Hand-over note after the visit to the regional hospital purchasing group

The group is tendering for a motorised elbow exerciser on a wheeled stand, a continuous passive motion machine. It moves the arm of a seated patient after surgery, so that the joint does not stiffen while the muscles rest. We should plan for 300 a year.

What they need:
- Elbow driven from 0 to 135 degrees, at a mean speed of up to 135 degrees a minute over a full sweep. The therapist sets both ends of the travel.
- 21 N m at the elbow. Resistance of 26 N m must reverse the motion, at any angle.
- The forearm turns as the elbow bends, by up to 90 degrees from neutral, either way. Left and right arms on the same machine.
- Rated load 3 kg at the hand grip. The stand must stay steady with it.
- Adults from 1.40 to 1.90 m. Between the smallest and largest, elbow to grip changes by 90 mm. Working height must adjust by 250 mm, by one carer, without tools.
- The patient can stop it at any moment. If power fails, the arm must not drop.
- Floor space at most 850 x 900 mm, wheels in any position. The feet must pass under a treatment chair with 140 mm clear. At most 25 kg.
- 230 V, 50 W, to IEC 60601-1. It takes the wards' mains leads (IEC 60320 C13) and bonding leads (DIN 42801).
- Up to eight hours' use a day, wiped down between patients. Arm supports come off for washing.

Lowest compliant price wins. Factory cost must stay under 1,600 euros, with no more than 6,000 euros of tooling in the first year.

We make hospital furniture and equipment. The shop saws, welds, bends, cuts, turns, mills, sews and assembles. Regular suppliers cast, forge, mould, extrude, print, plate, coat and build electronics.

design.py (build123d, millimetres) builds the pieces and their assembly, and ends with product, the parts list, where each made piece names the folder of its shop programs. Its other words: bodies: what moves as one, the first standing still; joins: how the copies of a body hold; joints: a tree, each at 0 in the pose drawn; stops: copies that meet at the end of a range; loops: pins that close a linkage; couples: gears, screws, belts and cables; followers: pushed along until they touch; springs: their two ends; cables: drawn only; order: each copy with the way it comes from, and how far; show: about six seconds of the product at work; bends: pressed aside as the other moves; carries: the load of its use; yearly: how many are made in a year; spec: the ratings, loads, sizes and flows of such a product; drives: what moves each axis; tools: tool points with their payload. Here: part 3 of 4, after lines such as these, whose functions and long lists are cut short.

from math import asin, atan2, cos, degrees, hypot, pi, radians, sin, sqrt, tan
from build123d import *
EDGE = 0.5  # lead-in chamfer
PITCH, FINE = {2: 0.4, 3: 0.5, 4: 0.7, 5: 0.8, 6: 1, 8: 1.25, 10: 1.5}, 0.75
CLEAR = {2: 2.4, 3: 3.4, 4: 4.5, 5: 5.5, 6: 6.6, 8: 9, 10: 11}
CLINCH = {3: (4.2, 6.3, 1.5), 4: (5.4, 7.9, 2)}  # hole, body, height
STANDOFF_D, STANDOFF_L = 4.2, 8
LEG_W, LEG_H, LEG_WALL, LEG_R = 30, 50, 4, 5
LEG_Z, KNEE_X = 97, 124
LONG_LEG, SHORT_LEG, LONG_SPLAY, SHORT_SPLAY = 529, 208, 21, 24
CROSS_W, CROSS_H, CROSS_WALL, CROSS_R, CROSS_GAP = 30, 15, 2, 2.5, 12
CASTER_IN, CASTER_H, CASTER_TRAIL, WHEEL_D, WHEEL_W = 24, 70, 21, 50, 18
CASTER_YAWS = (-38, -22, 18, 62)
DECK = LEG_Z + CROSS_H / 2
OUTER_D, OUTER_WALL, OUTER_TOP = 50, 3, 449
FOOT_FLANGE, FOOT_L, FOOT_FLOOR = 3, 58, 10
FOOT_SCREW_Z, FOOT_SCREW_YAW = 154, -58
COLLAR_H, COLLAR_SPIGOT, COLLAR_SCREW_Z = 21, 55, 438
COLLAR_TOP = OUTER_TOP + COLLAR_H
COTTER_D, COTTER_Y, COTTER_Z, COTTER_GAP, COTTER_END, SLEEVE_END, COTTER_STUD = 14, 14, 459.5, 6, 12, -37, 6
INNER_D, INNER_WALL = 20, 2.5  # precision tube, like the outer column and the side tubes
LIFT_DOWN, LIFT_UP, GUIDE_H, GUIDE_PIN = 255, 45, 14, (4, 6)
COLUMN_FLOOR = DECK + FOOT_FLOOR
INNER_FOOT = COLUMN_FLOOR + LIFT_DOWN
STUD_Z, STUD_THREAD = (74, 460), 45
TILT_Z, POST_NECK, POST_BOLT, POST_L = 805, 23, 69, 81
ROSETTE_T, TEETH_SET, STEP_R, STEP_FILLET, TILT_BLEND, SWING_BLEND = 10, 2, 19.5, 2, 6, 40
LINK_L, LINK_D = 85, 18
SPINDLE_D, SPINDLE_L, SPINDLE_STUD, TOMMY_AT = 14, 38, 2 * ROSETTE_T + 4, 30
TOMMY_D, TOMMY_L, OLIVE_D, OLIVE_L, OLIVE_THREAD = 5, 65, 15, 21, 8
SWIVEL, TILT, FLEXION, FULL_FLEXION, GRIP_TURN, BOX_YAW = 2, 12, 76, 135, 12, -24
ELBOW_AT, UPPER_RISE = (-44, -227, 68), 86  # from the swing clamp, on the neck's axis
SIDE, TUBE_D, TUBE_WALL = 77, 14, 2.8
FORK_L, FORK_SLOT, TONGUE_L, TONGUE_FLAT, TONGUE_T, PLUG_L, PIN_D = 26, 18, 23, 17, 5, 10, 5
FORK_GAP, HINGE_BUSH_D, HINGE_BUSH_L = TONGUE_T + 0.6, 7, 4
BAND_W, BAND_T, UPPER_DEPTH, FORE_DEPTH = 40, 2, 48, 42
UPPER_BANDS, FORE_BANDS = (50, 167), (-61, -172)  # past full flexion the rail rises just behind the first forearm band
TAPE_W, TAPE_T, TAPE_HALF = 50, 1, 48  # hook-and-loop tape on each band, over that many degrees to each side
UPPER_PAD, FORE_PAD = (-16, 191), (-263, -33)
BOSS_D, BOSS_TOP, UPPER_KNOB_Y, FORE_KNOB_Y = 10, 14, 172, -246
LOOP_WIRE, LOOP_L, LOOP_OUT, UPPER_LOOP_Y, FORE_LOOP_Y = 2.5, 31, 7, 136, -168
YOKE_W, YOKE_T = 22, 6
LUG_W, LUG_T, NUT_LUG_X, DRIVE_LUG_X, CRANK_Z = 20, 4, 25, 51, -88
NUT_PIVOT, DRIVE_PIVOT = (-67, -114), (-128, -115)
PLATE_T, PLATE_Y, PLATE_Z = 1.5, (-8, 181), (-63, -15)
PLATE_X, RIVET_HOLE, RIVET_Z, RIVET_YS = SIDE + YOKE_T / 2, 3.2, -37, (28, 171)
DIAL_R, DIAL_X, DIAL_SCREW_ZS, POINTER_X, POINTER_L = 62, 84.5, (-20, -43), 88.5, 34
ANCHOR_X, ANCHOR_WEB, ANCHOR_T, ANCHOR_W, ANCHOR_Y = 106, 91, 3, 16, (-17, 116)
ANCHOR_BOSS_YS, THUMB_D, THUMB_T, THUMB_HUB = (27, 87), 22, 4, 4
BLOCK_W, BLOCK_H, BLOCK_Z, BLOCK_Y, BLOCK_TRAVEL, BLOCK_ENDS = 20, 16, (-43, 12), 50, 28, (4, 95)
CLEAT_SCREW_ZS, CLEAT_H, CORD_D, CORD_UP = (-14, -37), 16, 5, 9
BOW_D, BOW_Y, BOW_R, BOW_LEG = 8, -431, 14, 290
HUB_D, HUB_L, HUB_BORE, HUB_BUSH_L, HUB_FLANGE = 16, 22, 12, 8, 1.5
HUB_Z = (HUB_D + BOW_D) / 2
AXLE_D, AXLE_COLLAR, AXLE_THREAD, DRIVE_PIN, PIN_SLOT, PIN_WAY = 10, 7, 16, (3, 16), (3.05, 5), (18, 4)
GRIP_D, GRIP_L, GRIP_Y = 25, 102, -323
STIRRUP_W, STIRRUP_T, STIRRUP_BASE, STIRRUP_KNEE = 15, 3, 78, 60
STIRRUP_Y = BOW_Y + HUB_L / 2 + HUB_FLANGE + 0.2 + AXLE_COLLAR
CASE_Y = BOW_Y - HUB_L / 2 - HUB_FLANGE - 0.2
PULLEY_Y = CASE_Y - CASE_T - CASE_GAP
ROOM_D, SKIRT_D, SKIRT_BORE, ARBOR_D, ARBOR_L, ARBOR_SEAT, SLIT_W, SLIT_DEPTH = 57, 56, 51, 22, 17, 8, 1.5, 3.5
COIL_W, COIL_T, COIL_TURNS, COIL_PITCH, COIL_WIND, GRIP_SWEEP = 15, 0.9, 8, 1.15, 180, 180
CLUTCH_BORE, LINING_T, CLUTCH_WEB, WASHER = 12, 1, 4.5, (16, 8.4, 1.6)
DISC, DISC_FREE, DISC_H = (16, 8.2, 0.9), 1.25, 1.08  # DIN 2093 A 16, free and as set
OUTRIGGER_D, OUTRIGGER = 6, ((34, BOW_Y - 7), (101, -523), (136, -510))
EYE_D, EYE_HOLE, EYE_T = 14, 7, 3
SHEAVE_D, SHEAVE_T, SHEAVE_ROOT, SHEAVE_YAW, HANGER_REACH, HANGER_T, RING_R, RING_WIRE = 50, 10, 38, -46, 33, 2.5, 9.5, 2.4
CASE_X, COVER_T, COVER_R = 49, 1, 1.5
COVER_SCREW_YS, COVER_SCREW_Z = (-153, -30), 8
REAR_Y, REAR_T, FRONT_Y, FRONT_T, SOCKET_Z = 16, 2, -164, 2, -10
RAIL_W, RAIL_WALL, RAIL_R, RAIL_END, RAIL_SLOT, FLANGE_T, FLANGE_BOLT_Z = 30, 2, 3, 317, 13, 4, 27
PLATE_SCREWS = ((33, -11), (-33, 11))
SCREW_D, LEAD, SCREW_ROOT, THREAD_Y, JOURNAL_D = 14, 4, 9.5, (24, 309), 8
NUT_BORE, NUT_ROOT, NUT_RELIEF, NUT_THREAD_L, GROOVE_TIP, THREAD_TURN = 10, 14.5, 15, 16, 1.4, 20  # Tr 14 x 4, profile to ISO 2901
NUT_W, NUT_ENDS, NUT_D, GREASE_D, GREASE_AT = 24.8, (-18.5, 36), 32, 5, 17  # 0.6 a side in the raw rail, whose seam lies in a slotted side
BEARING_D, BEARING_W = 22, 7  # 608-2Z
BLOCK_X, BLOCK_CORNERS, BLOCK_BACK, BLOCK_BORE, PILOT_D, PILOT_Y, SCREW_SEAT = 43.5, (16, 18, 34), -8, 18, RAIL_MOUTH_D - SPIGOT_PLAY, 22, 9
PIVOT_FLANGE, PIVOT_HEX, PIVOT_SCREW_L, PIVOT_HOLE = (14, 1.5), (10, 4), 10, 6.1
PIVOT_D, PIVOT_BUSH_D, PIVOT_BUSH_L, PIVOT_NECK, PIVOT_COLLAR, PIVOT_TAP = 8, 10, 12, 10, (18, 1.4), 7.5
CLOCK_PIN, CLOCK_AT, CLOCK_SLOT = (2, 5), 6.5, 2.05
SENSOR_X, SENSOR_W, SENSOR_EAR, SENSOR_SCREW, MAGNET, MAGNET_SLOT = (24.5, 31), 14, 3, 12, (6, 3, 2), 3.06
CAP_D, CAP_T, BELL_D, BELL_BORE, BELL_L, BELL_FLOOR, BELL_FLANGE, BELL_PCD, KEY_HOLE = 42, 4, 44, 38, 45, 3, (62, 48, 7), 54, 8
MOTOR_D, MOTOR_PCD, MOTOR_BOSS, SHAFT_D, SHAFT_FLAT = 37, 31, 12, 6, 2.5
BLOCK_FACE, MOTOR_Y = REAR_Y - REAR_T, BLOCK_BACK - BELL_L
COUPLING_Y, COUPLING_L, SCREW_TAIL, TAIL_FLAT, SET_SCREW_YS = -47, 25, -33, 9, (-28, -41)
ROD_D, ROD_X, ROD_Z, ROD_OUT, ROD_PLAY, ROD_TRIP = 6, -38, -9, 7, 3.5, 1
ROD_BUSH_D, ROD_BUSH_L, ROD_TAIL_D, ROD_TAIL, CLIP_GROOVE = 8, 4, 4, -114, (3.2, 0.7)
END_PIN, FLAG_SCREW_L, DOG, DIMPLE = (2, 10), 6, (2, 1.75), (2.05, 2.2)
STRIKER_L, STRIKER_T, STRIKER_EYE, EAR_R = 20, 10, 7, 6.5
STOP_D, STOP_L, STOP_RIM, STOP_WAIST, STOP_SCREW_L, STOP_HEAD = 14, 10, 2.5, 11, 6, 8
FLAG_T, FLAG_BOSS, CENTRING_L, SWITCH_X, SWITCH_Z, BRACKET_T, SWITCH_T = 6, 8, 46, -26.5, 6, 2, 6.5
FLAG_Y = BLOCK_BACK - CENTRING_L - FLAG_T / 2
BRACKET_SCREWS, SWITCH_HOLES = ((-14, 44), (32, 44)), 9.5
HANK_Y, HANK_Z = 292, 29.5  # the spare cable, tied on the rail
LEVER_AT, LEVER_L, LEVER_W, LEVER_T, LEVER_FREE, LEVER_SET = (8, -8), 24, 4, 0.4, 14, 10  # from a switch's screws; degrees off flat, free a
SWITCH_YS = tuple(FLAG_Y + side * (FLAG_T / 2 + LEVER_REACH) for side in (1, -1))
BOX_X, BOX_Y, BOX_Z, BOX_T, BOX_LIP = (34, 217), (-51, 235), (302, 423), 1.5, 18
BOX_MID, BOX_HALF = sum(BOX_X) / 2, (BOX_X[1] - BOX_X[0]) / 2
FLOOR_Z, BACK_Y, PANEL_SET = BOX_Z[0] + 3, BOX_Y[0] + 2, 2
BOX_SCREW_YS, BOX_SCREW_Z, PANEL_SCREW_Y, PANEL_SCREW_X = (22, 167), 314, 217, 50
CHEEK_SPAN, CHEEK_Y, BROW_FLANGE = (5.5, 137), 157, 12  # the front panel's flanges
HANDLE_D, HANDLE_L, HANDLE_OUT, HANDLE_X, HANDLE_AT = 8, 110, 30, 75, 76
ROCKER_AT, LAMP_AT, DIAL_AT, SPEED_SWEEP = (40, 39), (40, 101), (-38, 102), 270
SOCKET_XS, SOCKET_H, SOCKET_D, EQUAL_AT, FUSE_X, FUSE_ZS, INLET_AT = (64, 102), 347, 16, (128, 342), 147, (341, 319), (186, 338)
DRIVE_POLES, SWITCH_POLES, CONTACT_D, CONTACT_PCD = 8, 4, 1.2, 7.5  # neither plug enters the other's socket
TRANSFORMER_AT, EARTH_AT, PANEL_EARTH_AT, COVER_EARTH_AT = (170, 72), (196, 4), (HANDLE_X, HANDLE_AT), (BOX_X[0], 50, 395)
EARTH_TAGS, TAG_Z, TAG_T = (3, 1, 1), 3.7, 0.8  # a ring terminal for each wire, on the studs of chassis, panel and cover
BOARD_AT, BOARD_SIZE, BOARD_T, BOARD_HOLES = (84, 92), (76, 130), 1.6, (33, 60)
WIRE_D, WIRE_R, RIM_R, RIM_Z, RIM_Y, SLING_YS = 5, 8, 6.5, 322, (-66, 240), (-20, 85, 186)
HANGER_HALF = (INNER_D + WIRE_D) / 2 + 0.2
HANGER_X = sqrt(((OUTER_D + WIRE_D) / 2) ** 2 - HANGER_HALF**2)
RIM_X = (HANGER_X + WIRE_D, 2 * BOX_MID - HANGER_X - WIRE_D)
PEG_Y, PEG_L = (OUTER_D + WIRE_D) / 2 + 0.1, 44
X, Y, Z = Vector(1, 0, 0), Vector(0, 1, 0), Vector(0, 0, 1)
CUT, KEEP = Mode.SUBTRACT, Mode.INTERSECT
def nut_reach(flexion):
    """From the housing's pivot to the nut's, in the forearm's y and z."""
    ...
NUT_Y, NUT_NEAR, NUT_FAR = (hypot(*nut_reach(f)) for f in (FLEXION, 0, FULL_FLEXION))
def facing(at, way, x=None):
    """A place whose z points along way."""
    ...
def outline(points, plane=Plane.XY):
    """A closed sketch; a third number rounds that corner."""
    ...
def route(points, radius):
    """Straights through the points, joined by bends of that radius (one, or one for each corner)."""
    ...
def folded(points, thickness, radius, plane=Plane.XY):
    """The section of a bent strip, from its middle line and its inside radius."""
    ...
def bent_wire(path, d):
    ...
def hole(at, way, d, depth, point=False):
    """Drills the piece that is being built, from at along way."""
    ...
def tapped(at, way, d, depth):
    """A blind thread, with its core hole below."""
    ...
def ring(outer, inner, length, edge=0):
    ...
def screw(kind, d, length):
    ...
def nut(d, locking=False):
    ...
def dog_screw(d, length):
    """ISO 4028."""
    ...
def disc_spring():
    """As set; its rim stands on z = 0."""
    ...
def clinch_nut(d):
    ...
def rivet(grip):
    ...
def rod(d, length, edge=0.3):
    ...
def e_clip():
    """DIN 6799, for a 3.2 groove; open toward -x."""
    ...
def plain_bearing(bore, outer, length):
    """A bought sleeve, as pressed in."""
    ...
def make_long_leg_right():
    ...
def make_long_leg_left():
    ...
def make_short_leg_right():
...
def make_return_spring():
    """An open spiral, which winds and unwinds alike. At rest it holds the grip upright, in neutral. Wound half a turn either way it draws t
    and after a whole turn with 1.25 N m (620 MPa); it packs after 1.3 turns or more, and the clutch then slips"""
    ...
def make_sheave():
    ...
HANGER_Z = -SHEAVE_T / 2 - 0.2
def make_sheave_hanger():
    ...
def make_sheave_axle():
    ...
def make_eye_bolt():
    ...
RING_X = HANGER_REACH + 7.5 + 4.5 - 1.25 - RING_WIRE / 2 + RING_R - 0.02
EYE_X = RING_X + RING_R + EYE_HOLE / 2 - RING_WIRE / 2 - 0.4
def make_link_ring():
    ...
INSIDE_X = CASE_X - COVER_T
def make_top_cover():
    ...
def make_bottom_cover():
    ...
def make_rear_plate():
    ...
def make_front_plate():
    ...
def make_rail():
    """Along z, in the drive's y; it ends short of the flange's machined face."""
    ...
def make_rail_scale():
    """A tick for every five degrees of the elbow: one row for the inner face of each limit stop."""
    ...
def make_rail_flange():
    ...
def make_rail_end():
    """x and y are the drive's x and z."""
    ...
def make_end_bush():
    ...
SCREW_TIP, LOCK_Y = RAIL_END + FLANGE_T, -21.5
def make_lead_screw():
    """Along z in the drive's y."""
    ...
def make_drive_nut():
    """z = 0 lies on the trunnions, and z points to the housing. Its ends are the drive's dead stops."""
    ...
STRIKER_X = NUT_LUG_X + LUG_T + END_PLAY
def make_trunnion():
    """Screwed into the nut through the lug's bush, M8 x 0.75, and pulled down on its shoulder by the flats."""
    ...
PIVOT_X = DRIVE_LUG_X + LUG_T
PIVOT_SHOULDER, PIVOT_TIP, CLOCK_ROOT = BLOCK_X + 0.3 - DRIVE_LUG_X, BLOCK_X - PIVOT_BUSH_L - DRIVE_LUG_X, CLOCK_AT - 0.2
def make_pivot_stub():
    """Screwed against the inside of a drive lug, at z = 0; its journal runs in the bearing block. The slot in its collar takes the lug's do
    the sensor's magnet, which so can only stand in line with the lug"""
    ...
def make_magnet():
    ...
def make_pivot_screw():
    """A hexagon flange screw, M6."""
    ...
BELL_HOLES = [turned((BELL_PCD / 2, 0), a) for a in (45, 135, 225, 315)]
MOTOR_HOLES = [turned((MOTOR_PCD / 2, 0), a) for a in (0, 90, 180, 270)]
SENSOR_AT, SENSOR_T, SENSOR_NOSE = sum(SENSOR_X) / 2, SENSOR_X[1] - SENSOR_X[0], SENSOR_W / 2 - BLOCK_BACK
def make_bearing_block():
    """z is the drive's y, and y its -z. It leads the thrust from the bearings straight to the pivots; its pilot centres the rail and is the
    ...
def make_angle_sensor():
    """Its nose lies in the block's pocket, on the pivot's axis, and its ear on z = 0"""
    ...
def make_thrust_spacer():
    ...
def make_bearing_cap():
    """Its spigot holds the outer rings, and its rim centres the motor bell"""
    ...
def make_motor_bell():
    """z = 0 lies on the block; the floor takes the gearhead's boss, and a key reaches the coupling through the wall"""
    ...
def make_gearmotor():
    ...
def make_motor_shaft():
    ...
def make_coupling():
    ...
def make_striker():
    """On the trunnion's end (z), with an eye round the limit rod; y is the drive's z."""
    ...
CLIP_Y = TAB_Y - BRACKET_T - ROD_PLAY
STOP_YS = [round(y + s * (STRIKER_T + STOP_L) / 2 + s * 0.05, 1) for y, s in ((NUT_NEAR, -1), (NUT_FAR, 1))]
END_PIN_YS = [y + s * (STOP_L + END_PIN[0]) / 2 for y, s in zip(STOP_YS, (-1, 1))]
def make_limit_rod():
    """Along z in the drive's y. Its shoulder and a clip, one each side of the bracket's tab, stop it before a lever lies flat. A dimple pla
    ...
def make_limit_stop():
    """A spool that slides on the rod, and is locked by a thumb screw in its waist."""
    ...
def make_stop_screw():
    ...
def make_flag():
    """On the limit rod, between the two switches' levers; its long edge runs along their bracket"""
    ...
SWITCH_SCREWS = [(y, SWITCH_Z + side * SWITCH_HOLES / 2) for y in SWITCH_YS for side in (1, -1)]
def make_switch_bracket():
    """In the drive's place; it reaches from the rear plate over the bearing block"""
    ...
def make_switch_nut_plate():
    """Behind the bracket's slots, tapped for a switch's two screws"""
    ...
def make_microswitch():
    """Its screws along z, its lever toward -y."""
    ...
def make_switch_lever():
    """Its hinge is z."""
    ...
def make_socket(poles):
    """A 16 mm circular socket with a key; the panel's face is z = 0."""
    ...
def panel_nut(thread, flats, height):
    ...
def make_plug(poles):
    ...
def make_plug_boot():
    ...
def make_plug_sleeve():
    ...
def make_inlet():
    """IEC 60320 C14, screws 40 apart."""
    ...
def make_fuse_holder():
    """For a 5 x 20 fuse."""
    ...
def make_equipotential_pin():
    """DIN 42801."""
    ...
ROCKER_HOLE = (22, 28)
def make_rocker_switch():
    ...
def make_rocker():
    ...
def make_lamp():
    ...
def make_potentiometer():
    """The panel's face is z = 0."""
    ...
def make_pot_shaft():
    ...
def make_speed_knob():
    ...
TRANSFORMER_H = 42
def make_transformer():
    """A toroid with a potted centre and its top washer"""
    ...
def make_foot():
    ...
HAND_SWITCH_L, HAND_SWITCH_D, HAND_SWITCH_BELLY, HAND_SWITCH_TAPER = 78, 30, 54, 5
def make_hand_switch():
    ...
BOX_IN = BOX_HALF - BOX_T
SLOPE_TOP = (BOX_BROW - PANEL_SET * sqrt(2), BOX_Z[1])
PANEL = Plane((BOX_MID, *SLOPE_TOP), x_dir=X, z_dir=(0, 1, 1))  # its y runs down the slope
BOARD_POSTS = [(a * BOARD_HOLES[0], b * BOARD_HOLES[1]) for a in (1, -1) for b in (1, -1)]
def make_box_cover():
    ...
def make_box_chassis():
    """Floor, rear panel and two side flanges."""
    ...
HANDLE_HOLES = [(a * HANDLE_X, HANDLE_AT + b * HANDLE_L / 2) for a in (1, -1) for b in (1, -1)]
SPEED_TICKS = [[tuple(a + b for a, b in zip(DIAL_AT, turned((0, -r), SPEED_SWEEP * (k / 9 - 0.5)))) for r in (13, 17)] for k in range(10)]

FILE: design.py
def make_front_panel():
    """A flange under the cover stiffens the top of the slope, and two cheeks carry it down to the cover's screws."""
    lip, under = BOX_Y[1] - PANEL_SET - BOX_T / 2, FLOOR_Z - BOX_T / 2
    reach, top = sum(SLOPE_TOP) - BOX_T / sqrt(2), BOX_Z[1] - 1.5 * BOX_T - 0.2
    x, flat, low, back = BOX_IN - BOX_T / 2, BOX_IN - 2 * BOX_T, FLOOR_Z + BOX_T + 1, reach - top - BROW_FLANGE
    foot = PANEL.from_local_coords((0, CHEEK_SPAN[1] + BOX_T))
    across = Plane(PANEL.from_local_coords((0, CHEEK_SPAN[1])), x_dir=X, z_dir=-PANEL.y_dir)
    with BuildPart() as cheeks:
        extrude(folded([(-x, -100), (-x, -BOX_T / 2), (x, -BOX_T / 2), (x, -100)], BOX_T, 1.5, across), amount=CHEEK_SPAN[1] - CHEEK_SPAN[0])
        extrude(outline([(back, BOX_Z[1]), (back, BOX_Z[1] - 20), (CHEEK_Y, low, 3), (BOX_Y[1], low), (BOX_Y[1], BOX_Z[1])], Plane.YZ), amount=BOX_X[1], mode=KEEP)
        hole((BOX_X[0], BOX_SCREW_YS[1], BOX_SCREW_Z), X, CLINCH[3][0], 2 * BOX_HALF)
    with BuildPart() as part:
        extrude(folded([(PANEL_SCREW_Y - 8, under), (lip, under), (lip, reach - lip), (reach - top, top), (back, top)], BOX_T, 1.5, Plane.YZ.offset(BOX_MID)), amount=BOX_IN - 0.3, both=True)
        with BuildSketch(Plane(foot, x_dir=X, z_dir=-PANEL.y_dir)):
            with Locations((flat + BOX_T, 0), (-flat - BOX_T, 0)):
                Rectangle(2 * BOX_T, 2 * BROW_FLANGE + 4)
        extrude(amount=CHEEK_SPAN[1] + 2 * BROW_FLANGE, mode=CUT)
        add(cheeks.part)
        for side in (1, -1):
            hole((BOX_MID + side * PANEL_SCREW_X, PANEL_SCREW_Y, FLOOR_Z), -Z, CLEAR[4], BOX_T)
        with BuildSketch(PANEL):
            with Locations(HANDLE_HOLES):
                Circle(CLEAR[4] / 2)
            with Locations(ROCKER_AT):
                Rectangle(*ROCKER_HOLE)
            with Locations(LAMP_AT):
                Circle(3.6)
            with Locations(DIAL_AT):
                Circle(5.1)
            with Locations(PANEL_EARTH_AT):
                Circle(2)
        extrude(amount=-BOX_T, mode=CUT)
        with BuildSketch(PANEL):
            for tick in SPEED_TICKS:
                SlotArc(Edge.make_line(*tick), 0.3)
        extrude(amount=-0.3, mode=CUT)
    return part.part


HANDLE_PATH = route([(0, -HANDLE_L / 2, 0), (0, -HANDLE_L / 2, HANDLE_OUT), (0, HANDLE_L / 2, HANDLE_OUT), (0, HANDLE_L / 2, 0)], 14)


def make_handle():
    with BuildPart() as part:
        add(bent_wire(HANDLE_PATH, HANDLE_D))
        for side in (1, -1):
            tapped((0, side * HANDLE_L / 2, 0), Z, 4, 8)
    return part.part


def make_board():
    with BuildPart() as part:
        with BuildSketch():
            Rectangle(*BOARD_SIZE)
            with Locations(BOARD_POSTS):
                Circle(1.6, mode=CUT)
        extrude(amount=BOARD_T)
    return part.part


# ---------------------------------------------------------------- basket

SLING_Z, SLING_X = BOX_Z[0] - WIRE_D / 2, (HANGER_X, RIM_X[1] + WIRE_D)
RIM_PATH = route([(BOX_MID + 0.1, RIM_Y[0]), (RIM_X[1], RIM_Y[0]), (RIM_X[1], RIM_Y[1]), (RIM_X[0], RIM_Y[1]), (RIM_X[0], RIM_Y[0]), (BOX_MID - 0.1, RIM_Y[0])], RIM_R)
SLING_PATH = route([(SLING_X[0], 0, RIM_Z + 4), (SLING_X[0], 0, SLING_Z), (SLING_X[1], 0, SLING_Z), (SLING_X[1], 0, RIM_Z + 4)], WIRE_R)
STAY_PATH = route([(HANGER_X, HANGER_HALF + WIRE_D, 452), (HANGER_X, HANGER_HALF + WIRE_D, 434), (HANGER_X, SLING_YS[2], RIM_Z + 15), (HANGER_X, SLING_YS[2], SLING_Z), (SLING_X[1], SLING_YS[2], SLING_Z), (SLING_X[1], SLING_YS[2], RIM_Z + 4)], WIRE_R)
HOOK_HALF = [(HANGER_X, HANGER_HALF, RIM_Z - 5), (HANGER_X, HANGER_HALF, COLLAR_TOP + WIRE_D / 2), (-HANGER_HALF, HANGER_HALF, COLLAR_TOP + WIRE_D / 2)]
HOOK_PATH = route(HOOK_HALF + [(x, -y, z) for x, y, z in HOOK_HALF[::-1]], [RIM_R, HANGER_HALF, HANGER_HALF, RIM_R])


def make_basket_rim():
    return bent_wire(RIM_PATH, WIRE_D)


def make_basket_sling():
    return bent_wire(SLING_PATH, WIRE_D)


def make_basket_stay():
    return bent_wire(STAY_PATH, WIRE_D)


def make_basket_hook():
    return bent_wire(HOOK_PATH, WIRE_D)


def make_basket_peg():
    return rod(WIRE_D, PEG_L, EDGE)


# ---------------------------------------------------------------- places

SIDES = (1, -1)
LEG_ENDS = [(facing((s * KNEE_X, 0, LEG_Z), way := Vector(s * sin(radians(splay)), y * cos(radians(splay)), 0), Z.cross(way)), length)
            for s in SIDES for y, splay, length in ((-1, LONG_SPLAY, LONG_LEG), (1, SHORT_SPLAY, SHORT_LEG))]
CASTERS = [Pos(*tuple((place * Pos(0, 0, length - CASTER_IN)).position)[:2], 0) * Rot(Z=yaw) for (place, length), yaw in zip(LEG_ENDS, CASTER_YAWS)]
WHEELS = [caster * Pos(CASTER_TRAIL, 0, WHEEL_D / 2) * Rot(X=90) for caster in CASTERS]
WORLD, BOX, FOOT = Location(), Rot(Z=BOX_YAW), Rot(Z=FOOT_SCREW_YAW)
COTTER = BOX * facing((0, COTTER_Y, COTTER_Z), X)
COLUMN = Rot(Z=SWIVEL)
LINK = COLUMN * Pos(0, 0, TILT_Z) * Rot(X=-TILT)
TILT_TEETH, LINK_BAR = LINK * Pos(-TEETH_SET, 0, 0), LINK * Pos(-2 * TEETH_SET, 0, 0)
SWING = LINK_BAR * Pos(0, -LINK_L, -TEETH_SET)
NECK = SWING * Pos(0, 0, -TEETH_SET)
UPPER = NECK * Pos(ELBOW_AT) * Rot(X=UPPER_RISE)
FORE = UPPER * Rot(X=-FLEXION)
DRIVE = FORE * Pos(0, *DRIVE_PIVOT) * Rot(X=degrees(atan2(*nut_reach(FLEXION)[::-1])))
ALONG = DRIVE * Rot(X=-90)
SPIN = ALONG * Rot(Z=(THREAD_Y[0] + LEAD / 2 - NUT_Y) * 360 / LEAD - 2 * THREAD_TURN)
HUB = FORE * Pos(0, 0, HUB_Z) * Rot(X=90)  # z toward the hand, y up
GRIP = HUB * Rot(Z=-GRIP_TURN)
PULLEY = GRIP * Pos(0, 0, -PULLEY_Y)
EYE_AT = Vector(OUTRIGGER[2]) + OUTRIGGER_PATH.tangent_at(1) * (EYE_D / 2)
SHEAVE = FORE * Pos(EYE_AT) * Rot(Z=SHEAVE_YAW) * Pos(-EYE_X, 0, -1)
FACE = BOX * PANEL.location
BACK = BOX * Plane.XZ.offset(-BACK_Y).location
EARTHS = [BOX * Pos(*EARTH_AT, FLOOR_Z), FACE * facing(PANEL_EARTH_AT, -Z), BOX * facing(COVER_EARTH_AT, X)]
CLAMPS = [TILT_TEETH * facing((ROSETTE_T, 0, 0), X) * Rot(Z=172), SWING * facing((0, 0, -ROSETTE_T), -Z) * Rot(Z=-52)]
TOMMY_OUT = (TOMMY_L - OLIVE_THREAD - SPINDLE_D / 2, SPINDLE_D / 2)  # from the spindle's axis to each bar's head
TOMMIES = [clamp * facing((-out, 0, TOMMY_AT), X) for clamp, out in zip(CLAMPS, TOMMY_OUT)]
STUBS = [FORE * facing((s * DRIVE_LUG_X, *DRIVE_PIVOT), X * s, Z) for s in SIDES]
SWITCHES = [DRIVE * facing((SWITCH_X - SWITCH_T / 2, y, SWITCH_Z), -X * side, Z) * Pos(0, 0, -SWITCH_T / 2) for y, side in zip(SWITCH_YS, SIDES)]
LEVERS = [place * Pos(*LEVER_AT, SWITCH_T / 2) * Rot(Z=LEVER_SET) for place in SWITCHES]
SOCKETS, SWITCH_SOCKET = [DRIVE * facing((0, FRONT_Y, SOCKET_Z), -Y), BACK * Pos(SOCKET_XS[1], SOCKET_H)], BACK * Pos(SOCKET_XS[0], SOCKET_H)
HAND_SWITCH = BOX * Pos(166, 62, BOX_Z[1]) * Rot(Z=47) * Rot(Y=90 - HAND_SWITCH_TAPER) * Pos(-HAND_SWITCH_D / 2, 0, -HAND_SWITCH_BELLY)
STOP_SCREWS = [DRIVE * facing((ROD_X - ROD_D / 2 - STOP_SCREW_L, y, ROD_Z), -X) for y in STOP_YS]
STAR_KNOBS = [frame * Pos(s * SIDE, y, BOSS_TOP + 1) for frame, y in ((UPPER, UPPER_KNOB_Y), (FORE, FORE_KNOB_Y)) for s in SIDES]


if __name__ == "__main__":
    insert, cap, stem, fork, wheel, pedal = make_caster_insert(), make_end_cap(), make_caster_stem(), make_caster_fork(), make_caster_wheel(), make_caster_pedal()
    spindle, tommy, olive = make_clamp_spindle(), make_tommy_bar(), make_olive()
    upper_tube, fore_tube, hinge_fork, tongue, upper_band, fore_band = make_upper_tube(), make_forearm_tube(), make_hinge_fork(), make_hinge_tongue(), make_upper_band(), make_forearm_band()
    knob_boss, anchor_boss, loop, star_knob, nut_lug, drive_lug = make_knob_boss(), make_anchor_boss(), make_strap_loop(), make_star_knob(), make_nut_lug(), make_drive_lug()
    pivot_bush, pivot_screw, hub_bush, trunnion, limit_stop, stop_screw = make_pivot_bush(), make_pivot_screw(), make_hub_bush(), make_trunnion(), make_limit_stop(), make_stop_screw()
    thumb_nut, buckle, microswitch, socket, plug, handle, sling = make_thumb_nut(), make_buckle(), make_microswitch(), make_socket(DRIVE_POLES), make_plug(DRIVE_POLES), make_handle(), make_basket_sling()
    m5_button, cover_screw, m3_pan, m4_pan = screw("button", 5, 8), screw("pan", 4, 5), screw("pan", 3, 8), screw("pan", 4, 8)
    pivot_stub, nut_plate, lever = make_pivot_stub(), make_switch_nut_plate(), make_switch_lever()
    upper_pad, fore_pad = UPPER * Pos(0, sum(UPPER_PAD) / 2, trough(UPPER_DEPTH)[1]), FORE * Pos(0, sum(FORE_PAD) / 2, trough(FORE_DEPTH)[1])
    assembly = Compound(children=[
        LEG_ENDS[0][0] * make_long_leg_right(),  # Long leg right-1
        LEG_ENDS[1][0] * make_short_leg_right(),  # Short leg right-1
        LEG_ENDS[2][0] * make_long_leg_left(),  # Long leg left-1
        LEG_ENDS[3][0] * make_short_leg_left(),  # Short leg left-1
        facing((0, -(CROSS_GAP + CROSS_W) / 2, LEG_Z), X, -Y) * make_front_cross_tube(),  # Front cross tube-1
        facing((0, (CROSS_GAP + CROSS_W) / 2, LEG_Z), X, Y) * make_rear_cross_tube(),  # Rear cross tube-1
        *[caster * Pos(0, 0, LEG_Z - LEG_H / 2) * insert for caster in CASTERS],  # Caster insert
        *[place * Pos(0, 0, length) * cap for place, length in LEG_ENDS],  # End cap
        *[caster * stem for caster in CASTERS],  # Caster stem
        *[caster * fork for caster in CASTERS],  # Caster fork
        *[caster * pedal for caster in CASTERS],  # Caster pedal
        *[place * wheel for place in WHEELS],  # Caster wheel

        FOOT * Pos(0, 0, DECK) * make_column_foot(),  # Column foot-1
        Pos(0, 0, STUD_Z[0]) * make_column_stud(),  # Column stud-1
        Pos(0, 0, DECK - CROSS_H - 4) * make_clamp_washer(),  # Clamp washer-1
        facing((0, 0, DECK - CROSS_H - 4), -Z) * nut(10),  # Column nut-1
        Pos(0, 0, COLUMN_FLOOR) * make_column_liner(),  # Column liner-1
        Pos(0, 0, COLUMN_FLOOR) * make_balance_spring(),  # Balance spring-1
        BOX * Pos(0, 0, DECK + FOOT_FLANGE) * make_outer_column(),  # Outer column-1
        *[FOOT * facing((s * OUTER_D / 2, 0, FOOT_SCREW_Z), X * s) * m5_button for s in SIDES],  # Foot screw
        BOX * Pos(0, 0, OUTER_TOP) * make_collar(),  # Collar-1
        BOX * facing((-OUTER_D / 2, 0, COLLAR_SCREW_Z), -X) * screw("button", 4, 12),  # Collar screw-1
        COTTER * make_cotter_nut(),  # Cotter nut-1
        COTTER * make_cotter_sleeve(),  # Cotter sleeve-1
        BOX * facing((SLEEVE_END, COTTER_Y, COTTER_Z), -X) * make_hand_knob(),  # Hand knob-1
        COLUMN * Pos(0, 0, INNER_FOOT) * make_inner_column(),  # Inner column-1
        COLUMN * Pos(0, 0, INNER_FOOT) * make_column_stop(),  # Column stop-1
        *[COLUMN * facing((s * (INNER_D / 2 - INNER_WALL + 0.1), 0, INNER_FOOT + GUIDE_H / 2), X * s) * rod(*GUIDE_PIN) for s in SIDES],  # Stop dowel
        COLUMN * Pos(0, 0, TILT_Z) * make_post(),  # Post-1
        COLUMN * facing((INNER_D / 2, 0, TILT_Z - POST_BOLT), X) * screw("button", 5, 30),  # Post bolt-1
        COLUMN * facing((-INNER_D / 2, 0, TILT_Z - POST_BOLT), -X) * nut(5, True),  # Post nut-1

        LINK_BAR * Rot(X=90) * make_link(),  # Link-1
        *[place * spindle for place in CLAMPS],  # Clamp spindle
        *[place * tommy for place in TOMMIES],  # Tommy bar
        *[place * Pos(0, 0, TOMMY_L - OLIVE_THREAD) * olive for place in TOMMIES],  # Olive

        NECK * Rot(X=90) * make_neck(),  # Neck-1
        NECK * Pos(0, *ARM_ROOT) * Rot(X=-90 - ARM_SLOPE) * make_bracket_arm(),  # Bracket arm-1
        UPPER * make_yoke(),  # Yoke-1
        *[UPPER * Plane.YZ.offset(x).location * nut_lug for x in (NUT_LUG_X, -NUT_LUG_X - LUG_T)],  # Nut lug
        *[UPPER * facing((s * SIDE, FORK_L, 0), Y, Z) * upper_tube for s in SIDES],  # Upper tube
        *[UPPER * facing((s * SIDE, 0, 0), Y, Z) * hinge_fork for s in SIDES],  # Hinge fork
        *[UPPER * facing((s * SIDE + cheek * FORK_GAP / 2, 0, 0), X * cheek) * plain_bearing(PIN_D, HINGE_BUSH_D, HINGE_BUSH_L) for cheek in SIDES for s in SIDES],  # Hinge bush
        *[UPPER * Pos(0, y, trough(UPPER_DEPTH)[1]) * upper_band for y in UPPER_BANDS],  # Upper band
        *[UPPER * Pos(0, y - (TAPE_W - BAND_W) / 2, trough(UPPER_DEPTH)[1]) * tape(UPPER_DEPTH) for y in UPPER_BANDS],  # Upper tape
        UPPER * Pos(0, UPPER_BANDS[1], 0) * make_plate_bracket(),  # Plate bracket-1
        *[UPPER * facing((SIDE, y, 0), X) * anchor_boss for y in ANCHOR_BOSS_YS],  # Anchor boss
        *[place * facing((0, 0, -BOSS_TOP - 1), Z, Y) * knob_boss for place in STAR_KNOBS],  # Knob boss
        *[frame * facing((s * (SIDE + TUBE_D / 2), y, 0), X * s) * loop for frame, y in ((UPPER, UPPER_LOOP_Y), (FORE, FORE_LOOP_Y)) for s in SIDES],  # Strap loop
        *[place * star_knob for place in STAR_KNOBS],  # Star knob
        UPPER * Plane.YZ.offset(PLATE_X).location * make_side_plate(),  # Side plate-1
        UPPER * facing((PLATE_X + PLATE_T, RIVET_YS[0], RIVET_Z), X) * rivet(PLATE_T + YOKE_T),  # Long rivet-1
        UPPER * facing((PLATE_X + PLATE_T, RIVET_YS[1], RIVET_Z), X) * rivet(PLATE_T + BAND_T),  # Short rivet-1
        UPPER * facing((-DIAL_X, 0, 0), -X, -Y) * make_protractor(),  # Protractor-1
        *[UPPER * facing((-PLATE_X, yoke_y(z), z), -X) * make_dial_spacer() for z in DIAL_SCREW_ZS],  # Dial spacer
        *[UPPER * facing((-DIAL_X - PLATE_T, yoke_y(z), z), -X) * screw("button", 3, 12) for z in DIAL_SCREW_ZS],  # Dial screw
        upper_pad * make_upper_foam(),  # Upper foam-1
        upper_pad * make_upper_fleece(),  # Upper fleece-1
        upper_pad * piping(UPPER_DEPTH, UPPER_PAD),  # Upper piping-1
        UPPER * make_upper_strap(),  # Upper strap-1
        *[frame * place * buckle for frame, place in zip((UPPER, FORE), BUCKLES)],  # Buckle

        UPPER * make_anchor_bracket(),  # Anchor bracket-1
        *[UPPER * facing(at, out) * screw("sunk", 4, 8) for at, out in ANCHOR_SCREWS],  # Anchor screw
        UPPER * facing((ANCHOR_X, ANCHOR_Y[0] + ANCHOR_T, 0), Y) * make_anchor_rod(),  # Anchor rod-1
        *[UPPER * facing((ANCHOR_X, y, 0), Y * s) * thumb_nut for s, y in ((-1, BLOCK_Y - BLOCK_H / 2), (1, BLOCK_Y + BLOCK_H / 2 + BLOCK_TRAVEL))],  # Thumb nut
        UPPER * Pos(ANCHOR_X, BLOCK_Y, 0) * make_anchor_block(),  # Anchor block-1
        UPPER * Pos(CLEAT_X, BLOCK_Y, 0) * make_cleat(),  # Cleat-1
        *[UPPER * facing((CLEAT_X + 3, BLOCK_Y, z), X) * m3_pan for z in CLEAT_SCREW_ZS],  # Cleat screw

        *[FORE * facing((s * SIDE, -TONGUE_L, 0), -Y, Z) * fore_tube for s in SIDES],  # Forearm tube
        *[FORE * facing((s * SIDE, 0, 0), -Y, Z) * tongue for s in SIDES],  # Hinge tongue
        *[FORE * Pos(0, y, trough(FORE_DEPTH)[1]) * fore_band for y in FORE_BANDS],  # Forearm band
        *[FORE * Pos(0, y - (TAPE_W - BAND_W) / 2, trough(FORE_DEPTH)[1]) * tape(FORE_DEPTH) for y in FORE_BANDS],  # Forearm tape
        *[FORE * Pos(0, DRIVE_PIVOT[0], 0) * Rot(Z=turn) * drive_lug for turn in (0, 180)],  # Drive lug
        FORE * facing((SIDE - TUBE_D / 2, 0, 0), X) * rod(PIN_D, TUBE_D),  # Hinge pin-1
        FORE * facing((-SIDE + TUBE_D / 2, 0, 0), -X) * make_pointer_pin(),  # Pointer pin-1
        FORE * facing((-POINTER_X, -4, 0), Y) * make_pointer(),  # Pointer-1
        fore_pad * make_forearm_foam(),  # Forearm foam-1
        fore_pad * make_forearm_fleece(),  # Forearm fleece-1
        fore_pad * piping(FORE_DEPTH, FORE_PAD),  # Forearm piping-1
        FORE * make_forearm_strap(),  # Forearm strap-1
        *[UPPER * facing((s * NUT_LUG_X, *NUT_PIVOT), X * s) * pivot_bush for s in SIDES],  # Pivot bush
        *[FORE * facing((s * PIVOT_X, *DRIVE_PIVOT), X * s) * pivot_screw for s in SIDES],  # Pivot screw
        *[place * pivot_stub for place in STUBS],  # Pivot stub
        *[place * Pos(CLOCK_AT, 0, LUG_T - CLOCK_PIN[1]) * rod(*CLOCK_PIN, 0.2) for place in STUBS],  # Pivot dowel
        STUBS[0] * Pos(0, 0, PIVOT_TIP) * make_magnet(),  # Sensor magnet-1

        FORE * Pos(0, BOW_Y, 0) * make_bow(),  # Bow-1
        FORE * make_outrigger(),  # Outrigger-1
        FORE * Pos(EYE_AT - Z * (EYE_T / 2)) * make_eye(),  # Eye-1
        HUB * Pos(0, 0, -BOW_Y - HUB_L / 2) * make_hub(),  # Hub-1
        *[HUB * facing((0, 0, -BOW_Y - s * HUB_L / 2), Z * s) * hub_bush for s in SIDES],  # Hub bush
        HUB * Pos(*CASE_PIN_AT, -STOP_PIN_Y) * make_stop_pin(),  # Stop pin-1
        HUB * Pos(0, 0, -CASE_Y) * make_spring_case(),  # Spring case-1
        HUB * Pos(0, 0, COIL_Z - PULLEY_Y) * make_return_spring(),  # Return spring-1
        GRIP * Pos(0, 0, -STIRRUP_Y) * Rot(X=-90) * make_stirrup(),  # Stirrup-1
        GRIP * facing((-GRIP_L / 2, 0, -GRIP_Y), X) * make_grip(),  # Grip-1
        *[GRIP * facing((s * (GRIP_L / 2 + STIRRUP_T), 0, -GRIP_Y), X * s) * screw("button", 5, 16) for s in SIDES],  # Grip screw
        GRIP * Pos(0, 0, -STIRRUP_Y) * make_grip_axle(),  # Grip axle-1
        GRIP * facing((-DRIVE_PIN[1] / 2, 0, DRIVE_PIN_AT - STIRRUP_Y), X) * rod(*DRIVE_PIN),  # Drive pin-1
        PULLEY * make_spring_arbor(),  # Spring arbor-1
        PULLEY * Pos(0, 0, ARBOR_L) * ring(ARBOR_D, CLUTCH_BORE, LINING_T),  # Friction lining-1
        PULLEY * make_large_pulley(),  # Large pulley-1
        PULLEY * Pos(0, 0, WASHER_Z) * ring(*WASHER),  # Clutch washer-1
        *[PULLEY * facing((0, 0, DISC_Z + DISC_H), Z * s) * disc_spring() for s in (-1, 1)],  # Disc spring

        PULLEY * Pos(0, 0, DISC_Z + 2 * DISC_H) * nut(8, True),  # Pulley nut-1
        SHEAVE * make_sheave(),  # Sheave-1
        SHEAVE * make_sheave_hanger(),  # Sheave hanger-1
        SHEAVE * make_sheave_axle(),  # Sheave axle-1
        SHEAVE * facing((0, 0, HANGER_Z - HANGER_T), -Z) * nut(4, True),  # Sheave nut-1
        SHEAVE * facing((HANGER_REACH, 0, 1), X, Z) * make_eye_bolt(),  # Eye bolt-1
        SHEAVE * facing((HANGER_REACH - HANGER_T, 0, 1), -X) * nut(4),  # Eye bolt nut-1
        SHEAVE * facing((RING_X, 0, 1), Y) * make_link_ring(),  # Link ring-1

        DRIVE * make_rear_plate(),  # Rear plate-1
        *[DRIVE * facing((x, REAR_Y, z), Y) * m3_pan for x, z in PLATE_SCREWS],  # Plate screw
        DRIVE * make_front_plate(),  # Front plate-1
        DRIVE * make_top_cover(),  # Top cover-1
        DRIVE * Rot(Y=180) * make_bottom_cover(),  # Bottom cover-1
        *[DRIVE * facing((s * CASE_X, y, z * COVER_SCREW_Z), X * s) * cover_screw for z in SIDES for y in COVER_SCREW_YS for s in SIDES],  # Cover screw
        *[DRIVE * facing((s * (INSIDE_X - t), y, z * COVER_SCREW_Z), -X * s) * clinch_nut(4) for y, t in zip(COVER_SCREW_YS, (FRONT_T, REAR_T)) for s in SIDES for z in SIDES],  # Cover nut
        ALONG * make_rail(),  # Rail-1
        ALONG * Pos(0, 0, REAR_Y) * make_rail_flange(),  # Rail flange-1
        DRIVE * Plane.XZ.offset(-SCREW_TIP).location * make_rail_end(),  # Rail end-1
        DRIVE * Pos(0, 0, RAIL_W / 2) * make_rail_scale(),  # Rail scale-1
        ALONG * Pos(0, 0, SCREW_TIP - 8) * make_end_bush(),  # End bush-1
        *[ALONG * Pos(0, s * FLANGE_BOLT_Z, REAR_Y + FLANGE_T) * screw("cap", 6, 20) for s in SIDES],  # Flange screw
        ALONG * make_bearing_block(),  # Bearing block-1
        *[DRIVE * facing((s * BLOCK_X, 0, 0), -X * s) * plain_bearing(PIVOT_D, PIVOT_BUSH_D, PIVOT_BUSH_L) for s in SIDES],  # Block bush
        ALONG * Pos(SENSOR_AT, 0, BLOCK_BACK) * make_angle_sensor(),  # Angle sensor-1
        ALONG * facing((SENSOR_AT, -SENSOR_SCREW, BLOCK_BACK - SENSOR_EAR), -Z) * m3_pan,  # Sensor screw-1
        *[ALONG * Pos(0, 0, SCREW_SEAT - k * BEARING_W) * ring(BEARING_D, 12.6, BEARING_W, 0.3) for k in (1, 2)],  # Bearing outer ring
        *[ALONG * Pos(0, 0, SCREW_SEAT - k * BEARING_W) * ring(12.5, JOURNAL_D, BEARING_W) for k in (1, 2)],  # Bearing inner ring
        SPIN * make_lead_screw(),  # Lead screw-1
        ALONG * Pos(0, 0, SCREW_SEAT - 2 * BEARING_W - 5) * make_thrust_spacer(),  # Thrust spacer-1
        ALONG * facing((0, 0, SCREW_SEAT - 2 * BEARING_W - 5), -Z) * nut(8, True),  # Thrust nut-1
        SPIN * Pos(0, 0, COUPLING_Y) * make_coupling(),  # Coupling-1
        *[SPIN * facing((0, -SHAFT_FLAT - 6, y), -Y) * screw("set", 4, 6) for y in SET_SCREW_YS],  # Set screw
        ALONG * Pos(0, 0, BLOCK_BACK) * make_bearing_cap(),  # Bearing cap-1
        ALONG * Pos(0, 0, BLOCK_BACK) * make_motor_bell(),  # Motor bell-1
        *[ALONG * facing((x, y, BLOCK_BACK - BELL_FLANGE[2]), -Z) * screw("cap", 4, 16) for x, y in BELL_HOLES],  # Bell screw
        ALONG * Pos(0, 0, MOTOR_Y) * make_gearmotor(),  # Gearmotor-1
        SPIN * Pos(0, 0, MOTOR_Y) * make_motor_shaft(),  # Motor shaft-1
        *[ALONG * Pos(x, y, MOTOR_Y + BELL_FLOOR) * screw("cap", 3, 8) for x, y in MOTOR_HOLES],  # Motor screw
        ALONG * Pos(0, 0, NUT_Y) * Rot(X=180) * make_drive_nut(),  # Drive nut-1
        *[DRIVE * facing((s * NUT_W / 2, NUT_Y, 0), X * s) * trunnion for s in SIDES],  # Trunnion
        DRIVE * facing((STRIKER_X, NUT_Y, 0), X) * screw("flange", 6, 10),  # Trunnion screw-1
        DRIVE * facing((-STRIKER_X, NUT_Y, 0), -X, -Y) * make_striker(),  # Striker-1
        DRIVE * facing((-STRIKER_X - STRIKER_L, NUT_Y, 0), -X) * screw("cap", 6, 30),  # Striker screw-1
        ALONG * Pos(ROD_X, -ROD_Z, 0) * make_limit_rod(),  # Limit rod-1
        *[DRIVE * facing((ROD_X, y, ROD_Z), -Y) * plain_bearing(ROD_D, ROD_BUSH_D, ROD_BUSH_L) for y in (BLOCK_FACE, SCREW_TIP)],  # Rod bush
        DRIVE * facing((ROD_X, CLIP_Y, ROD_Z), -Y, -X) * e_clip(),  # Rod clip-1
        *[DRIVE * Pos(ROD_X, y, ROD_Z - END_PIN[1] / 2) * rod(*END_PIN, 0.2) for y in END_PIN_YS],  # End pin
        *[DRIVE * facing((ROD_X, y, ROD_Z), Y) * limit_stop for y in STOP_YS],  # Limit stop
        *[place * stop_screw for place in STOP_SCREWS],  # Stop screw
        DRIVE * facing((ROD_X, FLAG_Y, ROD_Z), Y) * make_flag(),  # Flag-1
        DRIVE * facing((ROD_X, FLAG_Y, ROD_Z - ROD_D / 2 + DOG[1] - FLAG_SCREW_L), -Z) * dog_screw(3, FLAG_SCREW_L),  # Flag screw-1
        *[DRIVE * facing((ROD_X, FLAG_Y + s * FLAG_T / 2, ROD_Z), Y * s) * ring(9, 7, CENTRING_L) for s in SIDES],  # Centring spring
        DRIVE * make_switch_bracket(),  # Switch bracket-1
        *[DRIVE * facing((x, REAR_Y, z), Y) * screw("pan", 3, 6) for x, z in BRACKET_SCREWS],  # Bracket screw
        *[DRIVE * facing((x, BLOCK_FACE - BRACKET_T, z), -Y) * clinch_nut(3) for x, z in BRACKET_SCREWS],  # Bracket nut
        *[place * microswitch for place in SWITCHES],  # Limit switch
        *[place * lever for place in LEVERS],  # Limit switch lever
        *[DRIVE * facing((SWITCH_X + BRACKET_T, y, SWITCH_Z), X, Z) * nut_plate for y in SWITCH_YS],  # Switch nut plate
        *[DRIVE * facing((SWITCH_X - SWITCH_T, y, z), -X) * screw("pan", 2, 10) for y, z in SWITCH_SCREWS],  # Switch screw
        *[place * socket for place in SOCKETS],  # Socket
        SWITCH_SOCKET * make_socket(SWITCH_POLES),  # Hand switch socket-1
        *[place * Pos(0, 0, -t - 3) * panel_nut(SOCKET_D, 19, 3) for place, t in zip((*SOCKETS, SWITCH_SOCKET), (FRONT_T, BOX_T, BOX_T))],  # Socket nut
        *[place * plug for place in SOCKETS],  # Plug
        SWITCH_SOCKET * make_plug(SWITCH_POLES),  # Hand switch plug-1
        SOCKETS[0] * make_plug_sleeve(),  # Plug sleeve-1
        ALONG * Pos(0, -HANK_Z, HANK_Y - 12) * ring(28, 25, 24),  # Cable tie-1
        SOCKETS[1] * make_plug_boot(),  # Plug boot-1
        SWITCH_SOCKET * make_plug_boot(),  # Hand switch plug boot-1

        BOX * Pos(0, 0, RIM_Z) * make_basket_rim(),  # Basket rim-1
        *[BOX * Pos(0, y, 0) * sling for y in SLING_YS[:2]],  # Basket sling
        BOX * make_basket_stay(),  # Basket stay-1
        BOX * make_basket_hook(),  # Basket hook-1
        BOX * facing((RIM_X[0] - WIRE_D / 2, PEG_Y, RIM_Z), -X) * make_basket_peg(),  # Basket peg-1
        BOX * make_box_chassis(),  # Box chassis-1
        BOX * make_front_panel(),  # Front panel-1
        BOX * make_box_cover(),  # Box cover-1
        *[BOX * facing((BOX_MID + s * BOX_HALF, y, BOX_SCREW_Z), X * s) * screw("button", 3, 5) for y in BOX_SCREW_YS for s in SIDES],  # Box screw
        *[BOX * facing((BOX_MID + s * (BOX_IN - BOX_T), y, BOX_SCREW_Z), -X * s) * clinch_nut(3) for y in BOX_SCREW_YS for s in SIDES],  # Box nut
        *[BOX * Pos(BOX_MID + s * PANEL_SCREW_X, PANEL_SCREW_Y, FLOOR_Z + BOX_T) * clinch_nut(4) for s in SIDES],  # Panel nut
        *[BOX * facing((BOX_MID + s * PANEL_SCREW_X, PANEL_SCREW_Y, FLOOR_Z - BOX_T), -Z) * screw("pan", 4, 6) for s in SIDES],  # Panel screw
        *[BOX * Pos(BOX_MID + s * 74, y, FLOOR_Z) * make_foot() for y in (-33, 199) for s in SIDES],  # Rubber foot
        *[FACE * Pos(s * HANDLE_X, HANDLE_AT) * handle for s in SIDES],  # Handle
        *[FACE * facing((x, y, -BOX_T), -Z) * m4_pan for x, y in HANDLE_HOLES],  # Handle screw
        FACE * Pos(ROCKER_AT) * make_rocker_switch(),  # Mains switch-1
        FACE * Pos(ROCKER_AT) * make_rocker(),  # Rocker-1
        FACE * Pos(LAMP_AT) * make_lamp(),  # Lamp-1
        FACE * Pos(*LAMP_AT, -BOX_T - 2) * panel_nut(7, 10, 2),  # Lamp nut-1
        FACE * Pos(DIAL_AT) * make_potentiometer(),  # Potentiometer-1
        FACE * Pos(DIAL_AT) * make_pot_shaft(),  # Potentiometer shaft-1
        FACE * Pos(DIAL_AT) * panel_nut(10, 13, 2.5),  # Potentiometer nut-1
        FACE * Pos(DIAL_AT) * make_speed_knob(),  # Speed knob-1
        BACK * Pos(INLET_AT) * make_inlet(),  # Mains inlet-1
        *[BACK * Pos(INLET_AT[0] + s * 20, INLET_AT[1], 3) * screw("pan", 3, 6) for s in SIDES],  # Inlet screw
        *[BACK * facing((INLET_AT[0] + s * 20, INLET_AT[1], -BOX_T), -Z) * clinch_nut(3) for s in SIDES],  # Inlet nut
        *[BACK * Pos(FUSE_X, z) * make_fuse_holder() for z in FUSE_ZS],  # Fuse holder
        *[BACK * Pos(FUSE_X, z, -BOX_T - 3) * panel_nut(12, 14, 3) for z in FUSE_ZS],  # Fuse holder nut
        BACK * Pos(EQUAL_AT) * make_equipotential_pin(),  # Equipotential pin-1
        BACK * Pos(*EQUAL_AT, -BOX_T - 3) * panel_nut(6, 10, 3),  # Equipotential nut-1
        *[place * rod(4, 12) for place in EARTHS],  # Earth stud
        *[place * Pos(0, 0, BOX_T) * ring(8, 4.3, 0.5) for place in EARTHS],  # Serrated washer
        *[place * Pos(0, 0, BOX_T + z) * nut(4) for place, tags in zip(EARTHS, EARTH_TAGS) for z in (0.5, TAG_Z + tags * TAG_T)],  # Earth nut
        *[place * Pos(0, 0, BOX_T + TAG_Z + k * TAG_T) * ring(9, 4.3, TAG_T) for place, tags in zip(EARTHS, EARTH_TAGS) for k in range(tags)],  # Earth tag
        BOX * Pos(*TRANSFORMER_AT, FLOOR_Z + BOX_T) * make_transformer(),  # Transformer-1
        BOX * facing((*TRANSFORMER_AT, FLOOR_Z), -Z) * screw("hex", 5, 55),  # Transformer bolt-1
        BOX * Pos(*TRANSFORMER_AT, FLOOR_Z + BOX_T + TRANSFORMER_H + 1.5) * nut(5, True),  # Transformer nut-1
        *[BOX * Pos(BOARD_AT) * Pos(x, y, FLOOR_Z) * ring(STANDOFF_D, 3, STANDOFF_L) for x, y in BOARD_POSTS],  # Standoff
        BOX * Pos(*BOARD_AT, FLOOR_Z + STANDOFF_L) * make_board(),  # Control board-1
        *[BOX * Pos(BOARD_AT) * Pos(x, y, FLOOR_Z + STANDOFF_L + BOARD_T) * screw("pan", 3, 6) for x, y in BOARD_POSTS],  # Board screw
        HAND_SWITCH * make_hand_switch(),  # Hand switch-1
        HAND_SWITCH * Pos(0, 0, HAND_SWITCH_L - 6) * rod(9.9, 9, 1),  # Hand switch button-1
    ])


# ---------------------------------------------------------------- the product

STEEL, STRONG, SHEET, TURNING, STAINLESS = "mild steel S235", "structural steel S355", "steel DC01", "free-cutting steel 11SMnPb30", "stainless steel 304"
ALUMINIUM, ALUMINIUM_SHEET, BRONZE, ACETAL = "aluminium 6061-T6", "aluminium 5052-H32", "phosphor bronze", "acetal (POM)"
WHITE, TURQUOISE, BLACK = "#f1f0ea paint", "#62cfc6 paint", "#17171a paint"


def made(material, finish, *names, **more):
    return {name: {"folder": name.lower().replace(" ", "_"), "material": material, "finish": finish, **more} for name in names}


def bought(what, finish, material, grams, **more):
    return {"bought": what, "finish": finish, "material": material, "grams": grams, **more}


def thread(d, start, end, male=True, pitch=None):
    ends = [[0, 0, p] if isinstance(p, (int, float)) else list(p) for p in (start, end)]
    return {"male": male, "d": d, "pitch": pitch or PITCH[d], "from": ends[0], "to": ends[1]}


CASTER, MOTOR = "braked swivel caster, 50 mm wheel, M10 stem", "geared DC motor 24 V 15 W, 60 rpm, 1 N m, 37 mm"
MICROSWITCH, MAINS_SWITCH, POT = "subminiature microswitch 3 A, long hinge lever, 3 mm overtravel", "lit double-pole rocker switch 250 V 10 A", "potentiometer 10 k linear, M10 bush, knurled shaft"
PUSH, STRAP = "patient hand switch, pear grip, one break and one make contact, 24 V 1 A", "25 mm polyester webbing, cut to length"
PLUG, SWITCH_PLUG = (f"16 mm circular plug, {poles} poles 5 A, keyed" for poles in (DRIVE_POLES, SWITCH_POLES))
BEARING, TAPE = "wrapped bronze plain bearing, PTFE-lined, ISO 3547,", "50 mm self-adhesive hook-and-loop tape, cut to length"
STANDARD = {
    "Column nut": "ISO4032 M10", "Foot screw": "ISO7380 M5x8", "Collar screw": "ISO7380 M4x12", "Stop dowel": "ISO2338 4x6", "Post bolt": "ISO7380 M5x30", "Post nut": "ISO7040 M5",
    "Long rivet": "RIVET 3x7.5", "Short rivet": "RIVET 3x3.5", "Dial screw": "ISO7380 M3x12", "Anchor screw": "ISO10642 M4x8", "Cleat screw": "ISO7045 M3x8",
    "Hinge pin": "ISO2338 5x14", "Grip screw": "ISO7380 M5x16", "Drive pin": "ISO2338 3x16", "Clutch washer": "ISO7089 M8", "Pulley nut": "ISO7040 M8", "Sheave nut": "ISO10511 M4", "Plate screw": "ISO7045 M3x8",
    "Cover screw": "ISO7045 M4x5", "Flange screw": "ISO4762 M6x20", "Bearing outer ring": "BEARING 608", "Bearing inner ring": "BEARING 608", "Thrust nut": "ISO7040 M8", "Set screw": "ISO4026 M4x6",
    "Bell screw": "ISO4762 M4x16", "Motor screw": "ISO4762 M3x8", "Striker screw": "ISO4762 M6x30", "Sensor screw": "ISO7045 M3x8",
    "Rod clip": "DIN6799 3.2", "End pin": "ISO2338 2x10", "Pivot dowel": "ISO2338 2x5", "Bracket screw": "ISO7045 M3x6", "Switch screw": "ISO7045 M2x10", "Box screw": "ISO7380 M3x5", "Panel nut": "CLINCH M4", "Panel screw": "ISO7045 M4x6",
    "Rubber foot": "FOOT 16x10", "Handle screw": "ISO7045 M4x8", "Inlet screw": "ISO7045 M3x6", "Earth stud": "STUD M4x12", "Earth nut": "ISO4032 M4", "Transformer bolt": "ISO4017 M5x55",
    "Transformer nut": "ISO7040 M5", "Standoff": "STANDOFF M3x8", "Board screw": "ISO7045 M3x6", "Bracket nut": "CLINCH M3", "Box nut": "CLINCH M3", "Inlet nut": "CLINCH M3", "Eye bolt nut": "ISO4032 M4",
}
BRIGHT = ("Foot screw", "Collar screw", "Post bolt", "Dial screw", "Anchor screw", "Grip screw", "Flange screw", "Striker screw", "Box screw")
PIECES = {
    **made(STEEL, WHITE, "Long leg right", "Long leg left", "Short leg right", "Short leg left", "Front cross tube", "Rear cross tube", "Caster insert", "Rail", "Rail flange", "Rail end"),
    **made(STEEL, BLACK, "Outer column", "Column foot", "Anchor bracket", "Handle"),
    **made(STRONG, "chrome", "Inner column", "Post", "Link", "Bow", "Outrigger", "Eye", "Hub", "Stop pin", "Stirrup", "Grip axle", "Sheave hanger"),
    **made(STRONG, "chrome", "Basket rim", "Basket sling", "Basket stay", "Basket hook", "Basket peg"),
    **made(STRONG, TURQUOISE, "Neck", "Bracket arm", "Yoke", "Nut lug", "Upper tube", "Hinge fork", "Forearm tube", "Hinge tongue", "Drive lug"),
    **made(STEEL, TURQUOISE, "Upper band", "Forearm band", "Plate bracket", "Anchor boss", "Knob boss", "Strap loop"),
    **made("steel C45", "chrome", "Clamp spindle"),
    **made("alloy steel 42CrMo4", "chrome", "Tommy bar"),
    **made(STEEL, "zinc steel", "Clamp washer", "Switch bracket", "Switch nut plate", "Column stud", "Column liner"),
    **made(TURNING, "zinc steel", "Thrust spacer", "Spring arbor"),
    **made("spring steel", "steel", "Balance spring"),
    **made("stainless steel 303", "stainless steel", "Cotter nut", "Cotter sleeve", "Thumb nut", "Pointer pin", "Pivot stub", "Trunnion", "Sheave axle", "Limit rod", "Limit stop"),
    **made(STAINLESS, "stainless steel", "Pointer", "Anchor rod", "Rear plate", "Front plate"),
    **made("steel C45", "blackened steel", "Lead screw"),
    **made(SHEET, WHITE, "Top cover", "Bottom cover", "Box cover", "Front panel"),
    **made(SHEET, "#a8a362 zinc steel", "Box chassis"),
    **made(ALUMINIUM, TURQUOISE, "Anchor block", "Striker"),
    **made(ALUMINIUM, "aluminium", "Bearing block", "Bearing cap", "Motor bell", "Dial spacer", "Flag"),
    **made(ALUMINIUM_SHEET, "aluminium", "Side plate", "Protractor", "Rail scale"),
    **made(BRONZE, "bronze", "Drive nut", "End bush", "Hub bush", "Pivot bush"),
    **made(ACETAL, "#eef0ec plastic", "Collar", "Column stop", "Large pulley", "Spring case", "Sheave"),
    **made(ACETAL, "black plastic", "Grip"),
    **made("foam", "#9aa0a4 plastic", "Upper foam", "Forearm foam"),
    **made("felt", "#cfd2c6 felt", "Upper fleece", "Forearm fleece"),
    **made("FR4", "green", "Control board"),
    **{name: {"bought": size, **({"finish": "zinc steel"} if name in BRIGHT else {})} for name, size in STANDARD.items()},
    "End cap": bought("ribbed insert for 50 x 30 tube", "black plastic", "LDPE", 9),
    "Caster stem": bought(CASTER, "zinc steel", STEEL, 55, threads=[thread(10, CASTER_H, CASTER_H + 15)]),
    "Caster fork": bought(CASTER, "zinc steel", STEEL, 90),
    "Caster pedal": bought(CASTER, "#7d8186 plastic", "PA6", 10),
    "Caster wheel": bought(CASTER, "#63666b rubber", "PP", 30),
    "Hand knob": bought("lobed hand knob 50 mm with M6 stud, class 8.8", "black plastic", "bakelite", 50, threads=[thread(COTTER_STUD, -20, SLEEVE_END - 21)]),
    "Star knob": bought("star knob 33 mm with M6 stud", "black plastic", "bakelite", 14, threads=[thread(6, 0, BOW_D / 2 - BOSS_TOP - 1)]),
    "Olive": bought("oval lever knob 15 x 21, M5", "black plastic", "bakelite", 3.5, threads=[thread(5, 0, OLIVE_THREAD + 2, False)]),
    "Hinge bush": bought(f"{BEARING} {PIN_D} x {HINGE_BUSH_D} x {HINGE_BUSH_L}", "bronze", BRONZE, 0.6),
    "Block bush": bought(f"{BEARING} {PIVOT_D} x {PIVOT_BUSH_D} x {PIVOT_BUSH_L}", "bronze", BRONZE, 2.4),
    "Rod bush": bought(f"{BEARING} {ROD_D} x {ROD_BUSH_D} x {ROD_BUSH_L}", "bronze", BRONZE, 0.7),
    "Upper tape": bought(TAPE, "#c9b98a fabric", "fabric", 3),
    "Forearm tape": bought(TAPE, "#c9b98a fabric", "fabric", 3),
    "Upper piping": bought("7 mm piping cord, cut to length", "#62cfc6 fabric", "fabric", 12),
    "Forearm piping": bought("7 mm piping cord, cut to length", "#62cfc6 fabric", "fabric", 14),
    "Upper strap": bought(STRAP, "#a5a4a6 fabric", "fabric", 14, flexible=True),
    "Forearm strap": bought(STRAP, "#a5a4a6 fabric", "fabric", 16, flexible=True),
    "Buckle": bought("slide buckle for 25 mm webbing", "#f0eee0 plastic", ACETAL, 6),
    "Cleat": bought("aluminium jam cleat with fairlead for 3 to 6 mm cord", "aluminium", "aluminium A380", 18),
    "Return spring": bought(f"flat spiral torsion spring {COIL_W} x {COIL_T}, {COIL_TURNS} open turns, both ends bent, 0.2 N m a radian, wound up {COIL_WOUND - 360 * COIL_TURNS} degrees", "steel", "spring steel", 100),
    "Friction lining": bought(f"friction washer {ARBOR_D} x {CLUTCH_BORE} x {LINING_T}", "#4a3a2c plastic", "phenolic laminate", 0.4),
    "Disc spring": bought(f"disc spring DIN 2093 A {DISC[0]} x {DISC[1]} x {DISC[2]}, {DISC_FREE} high free, 680 N at {DISC_H}", "stainless steel", "stainless spring steel 301", 1),
    "Eye bolt": bought("eye bolt M4", "stainless steel", STAINLESS, 3, threads=[thread(4, 0, -6)]),
    "Link ring": bought("split ring 21 x 2.4", "stainless steel", STAINLESS, 2),
    "Cover nut": {"bought": "CLINCH M4", "finish": "stainless steel", "material": "stainless steel 420"},  # the hardened type, made for stainless sheet to 90 HRB
    "Coupling": bought("jaw coupling 6 x 6, 20 x 25, 3 N m", "aluminium", ALUMINIUM, 18, threads=[thread(4, (0, -10, y - COUPLING_Y), (0, -SHAFT_D / 2, y - COUPLING_Y), False) for y in SET_SCREW_YS]),
    "Gearmotor": bought(MOTOR, "zinc steel", STEEL, 380, threads=[thread(3, (x, y, 0), (x, y, -7), False) for x, y in MOTOR_HOLES]),
    "Motor shaft": bought(MOTOR, "steel", "steel C45", 6),
    "Angle sensor": bought("dual-die programmable Hall angle sensor, potted, 5 V 20 mA, two analogue outputs, with leads", "black plastic", "PBT-GF30", 4),
    "Sensor magnet": bought("NdFeB block magnet {} x {} x {}, magnetised along its length".format(*MAGNET), "nickel", STEEL, 0.3),
    "Pivot screw": bought(f"hexagon flange screw DIN 6921 M6 x {PIVOT_SCREW_L}", "stainless steel", STAINLESS, 6, threads=[thread(6, 0, -PIVOT_SCREW_L)]),
    "Flag screw": bought(f"dog point set screw ISO 4028 M3 x {FLAG_SCREW_L}", "stainless steel", STAINLESS, 0.2, threads=[thread(3, 0, DOG[1] - FLAG_SCREW_L)]),
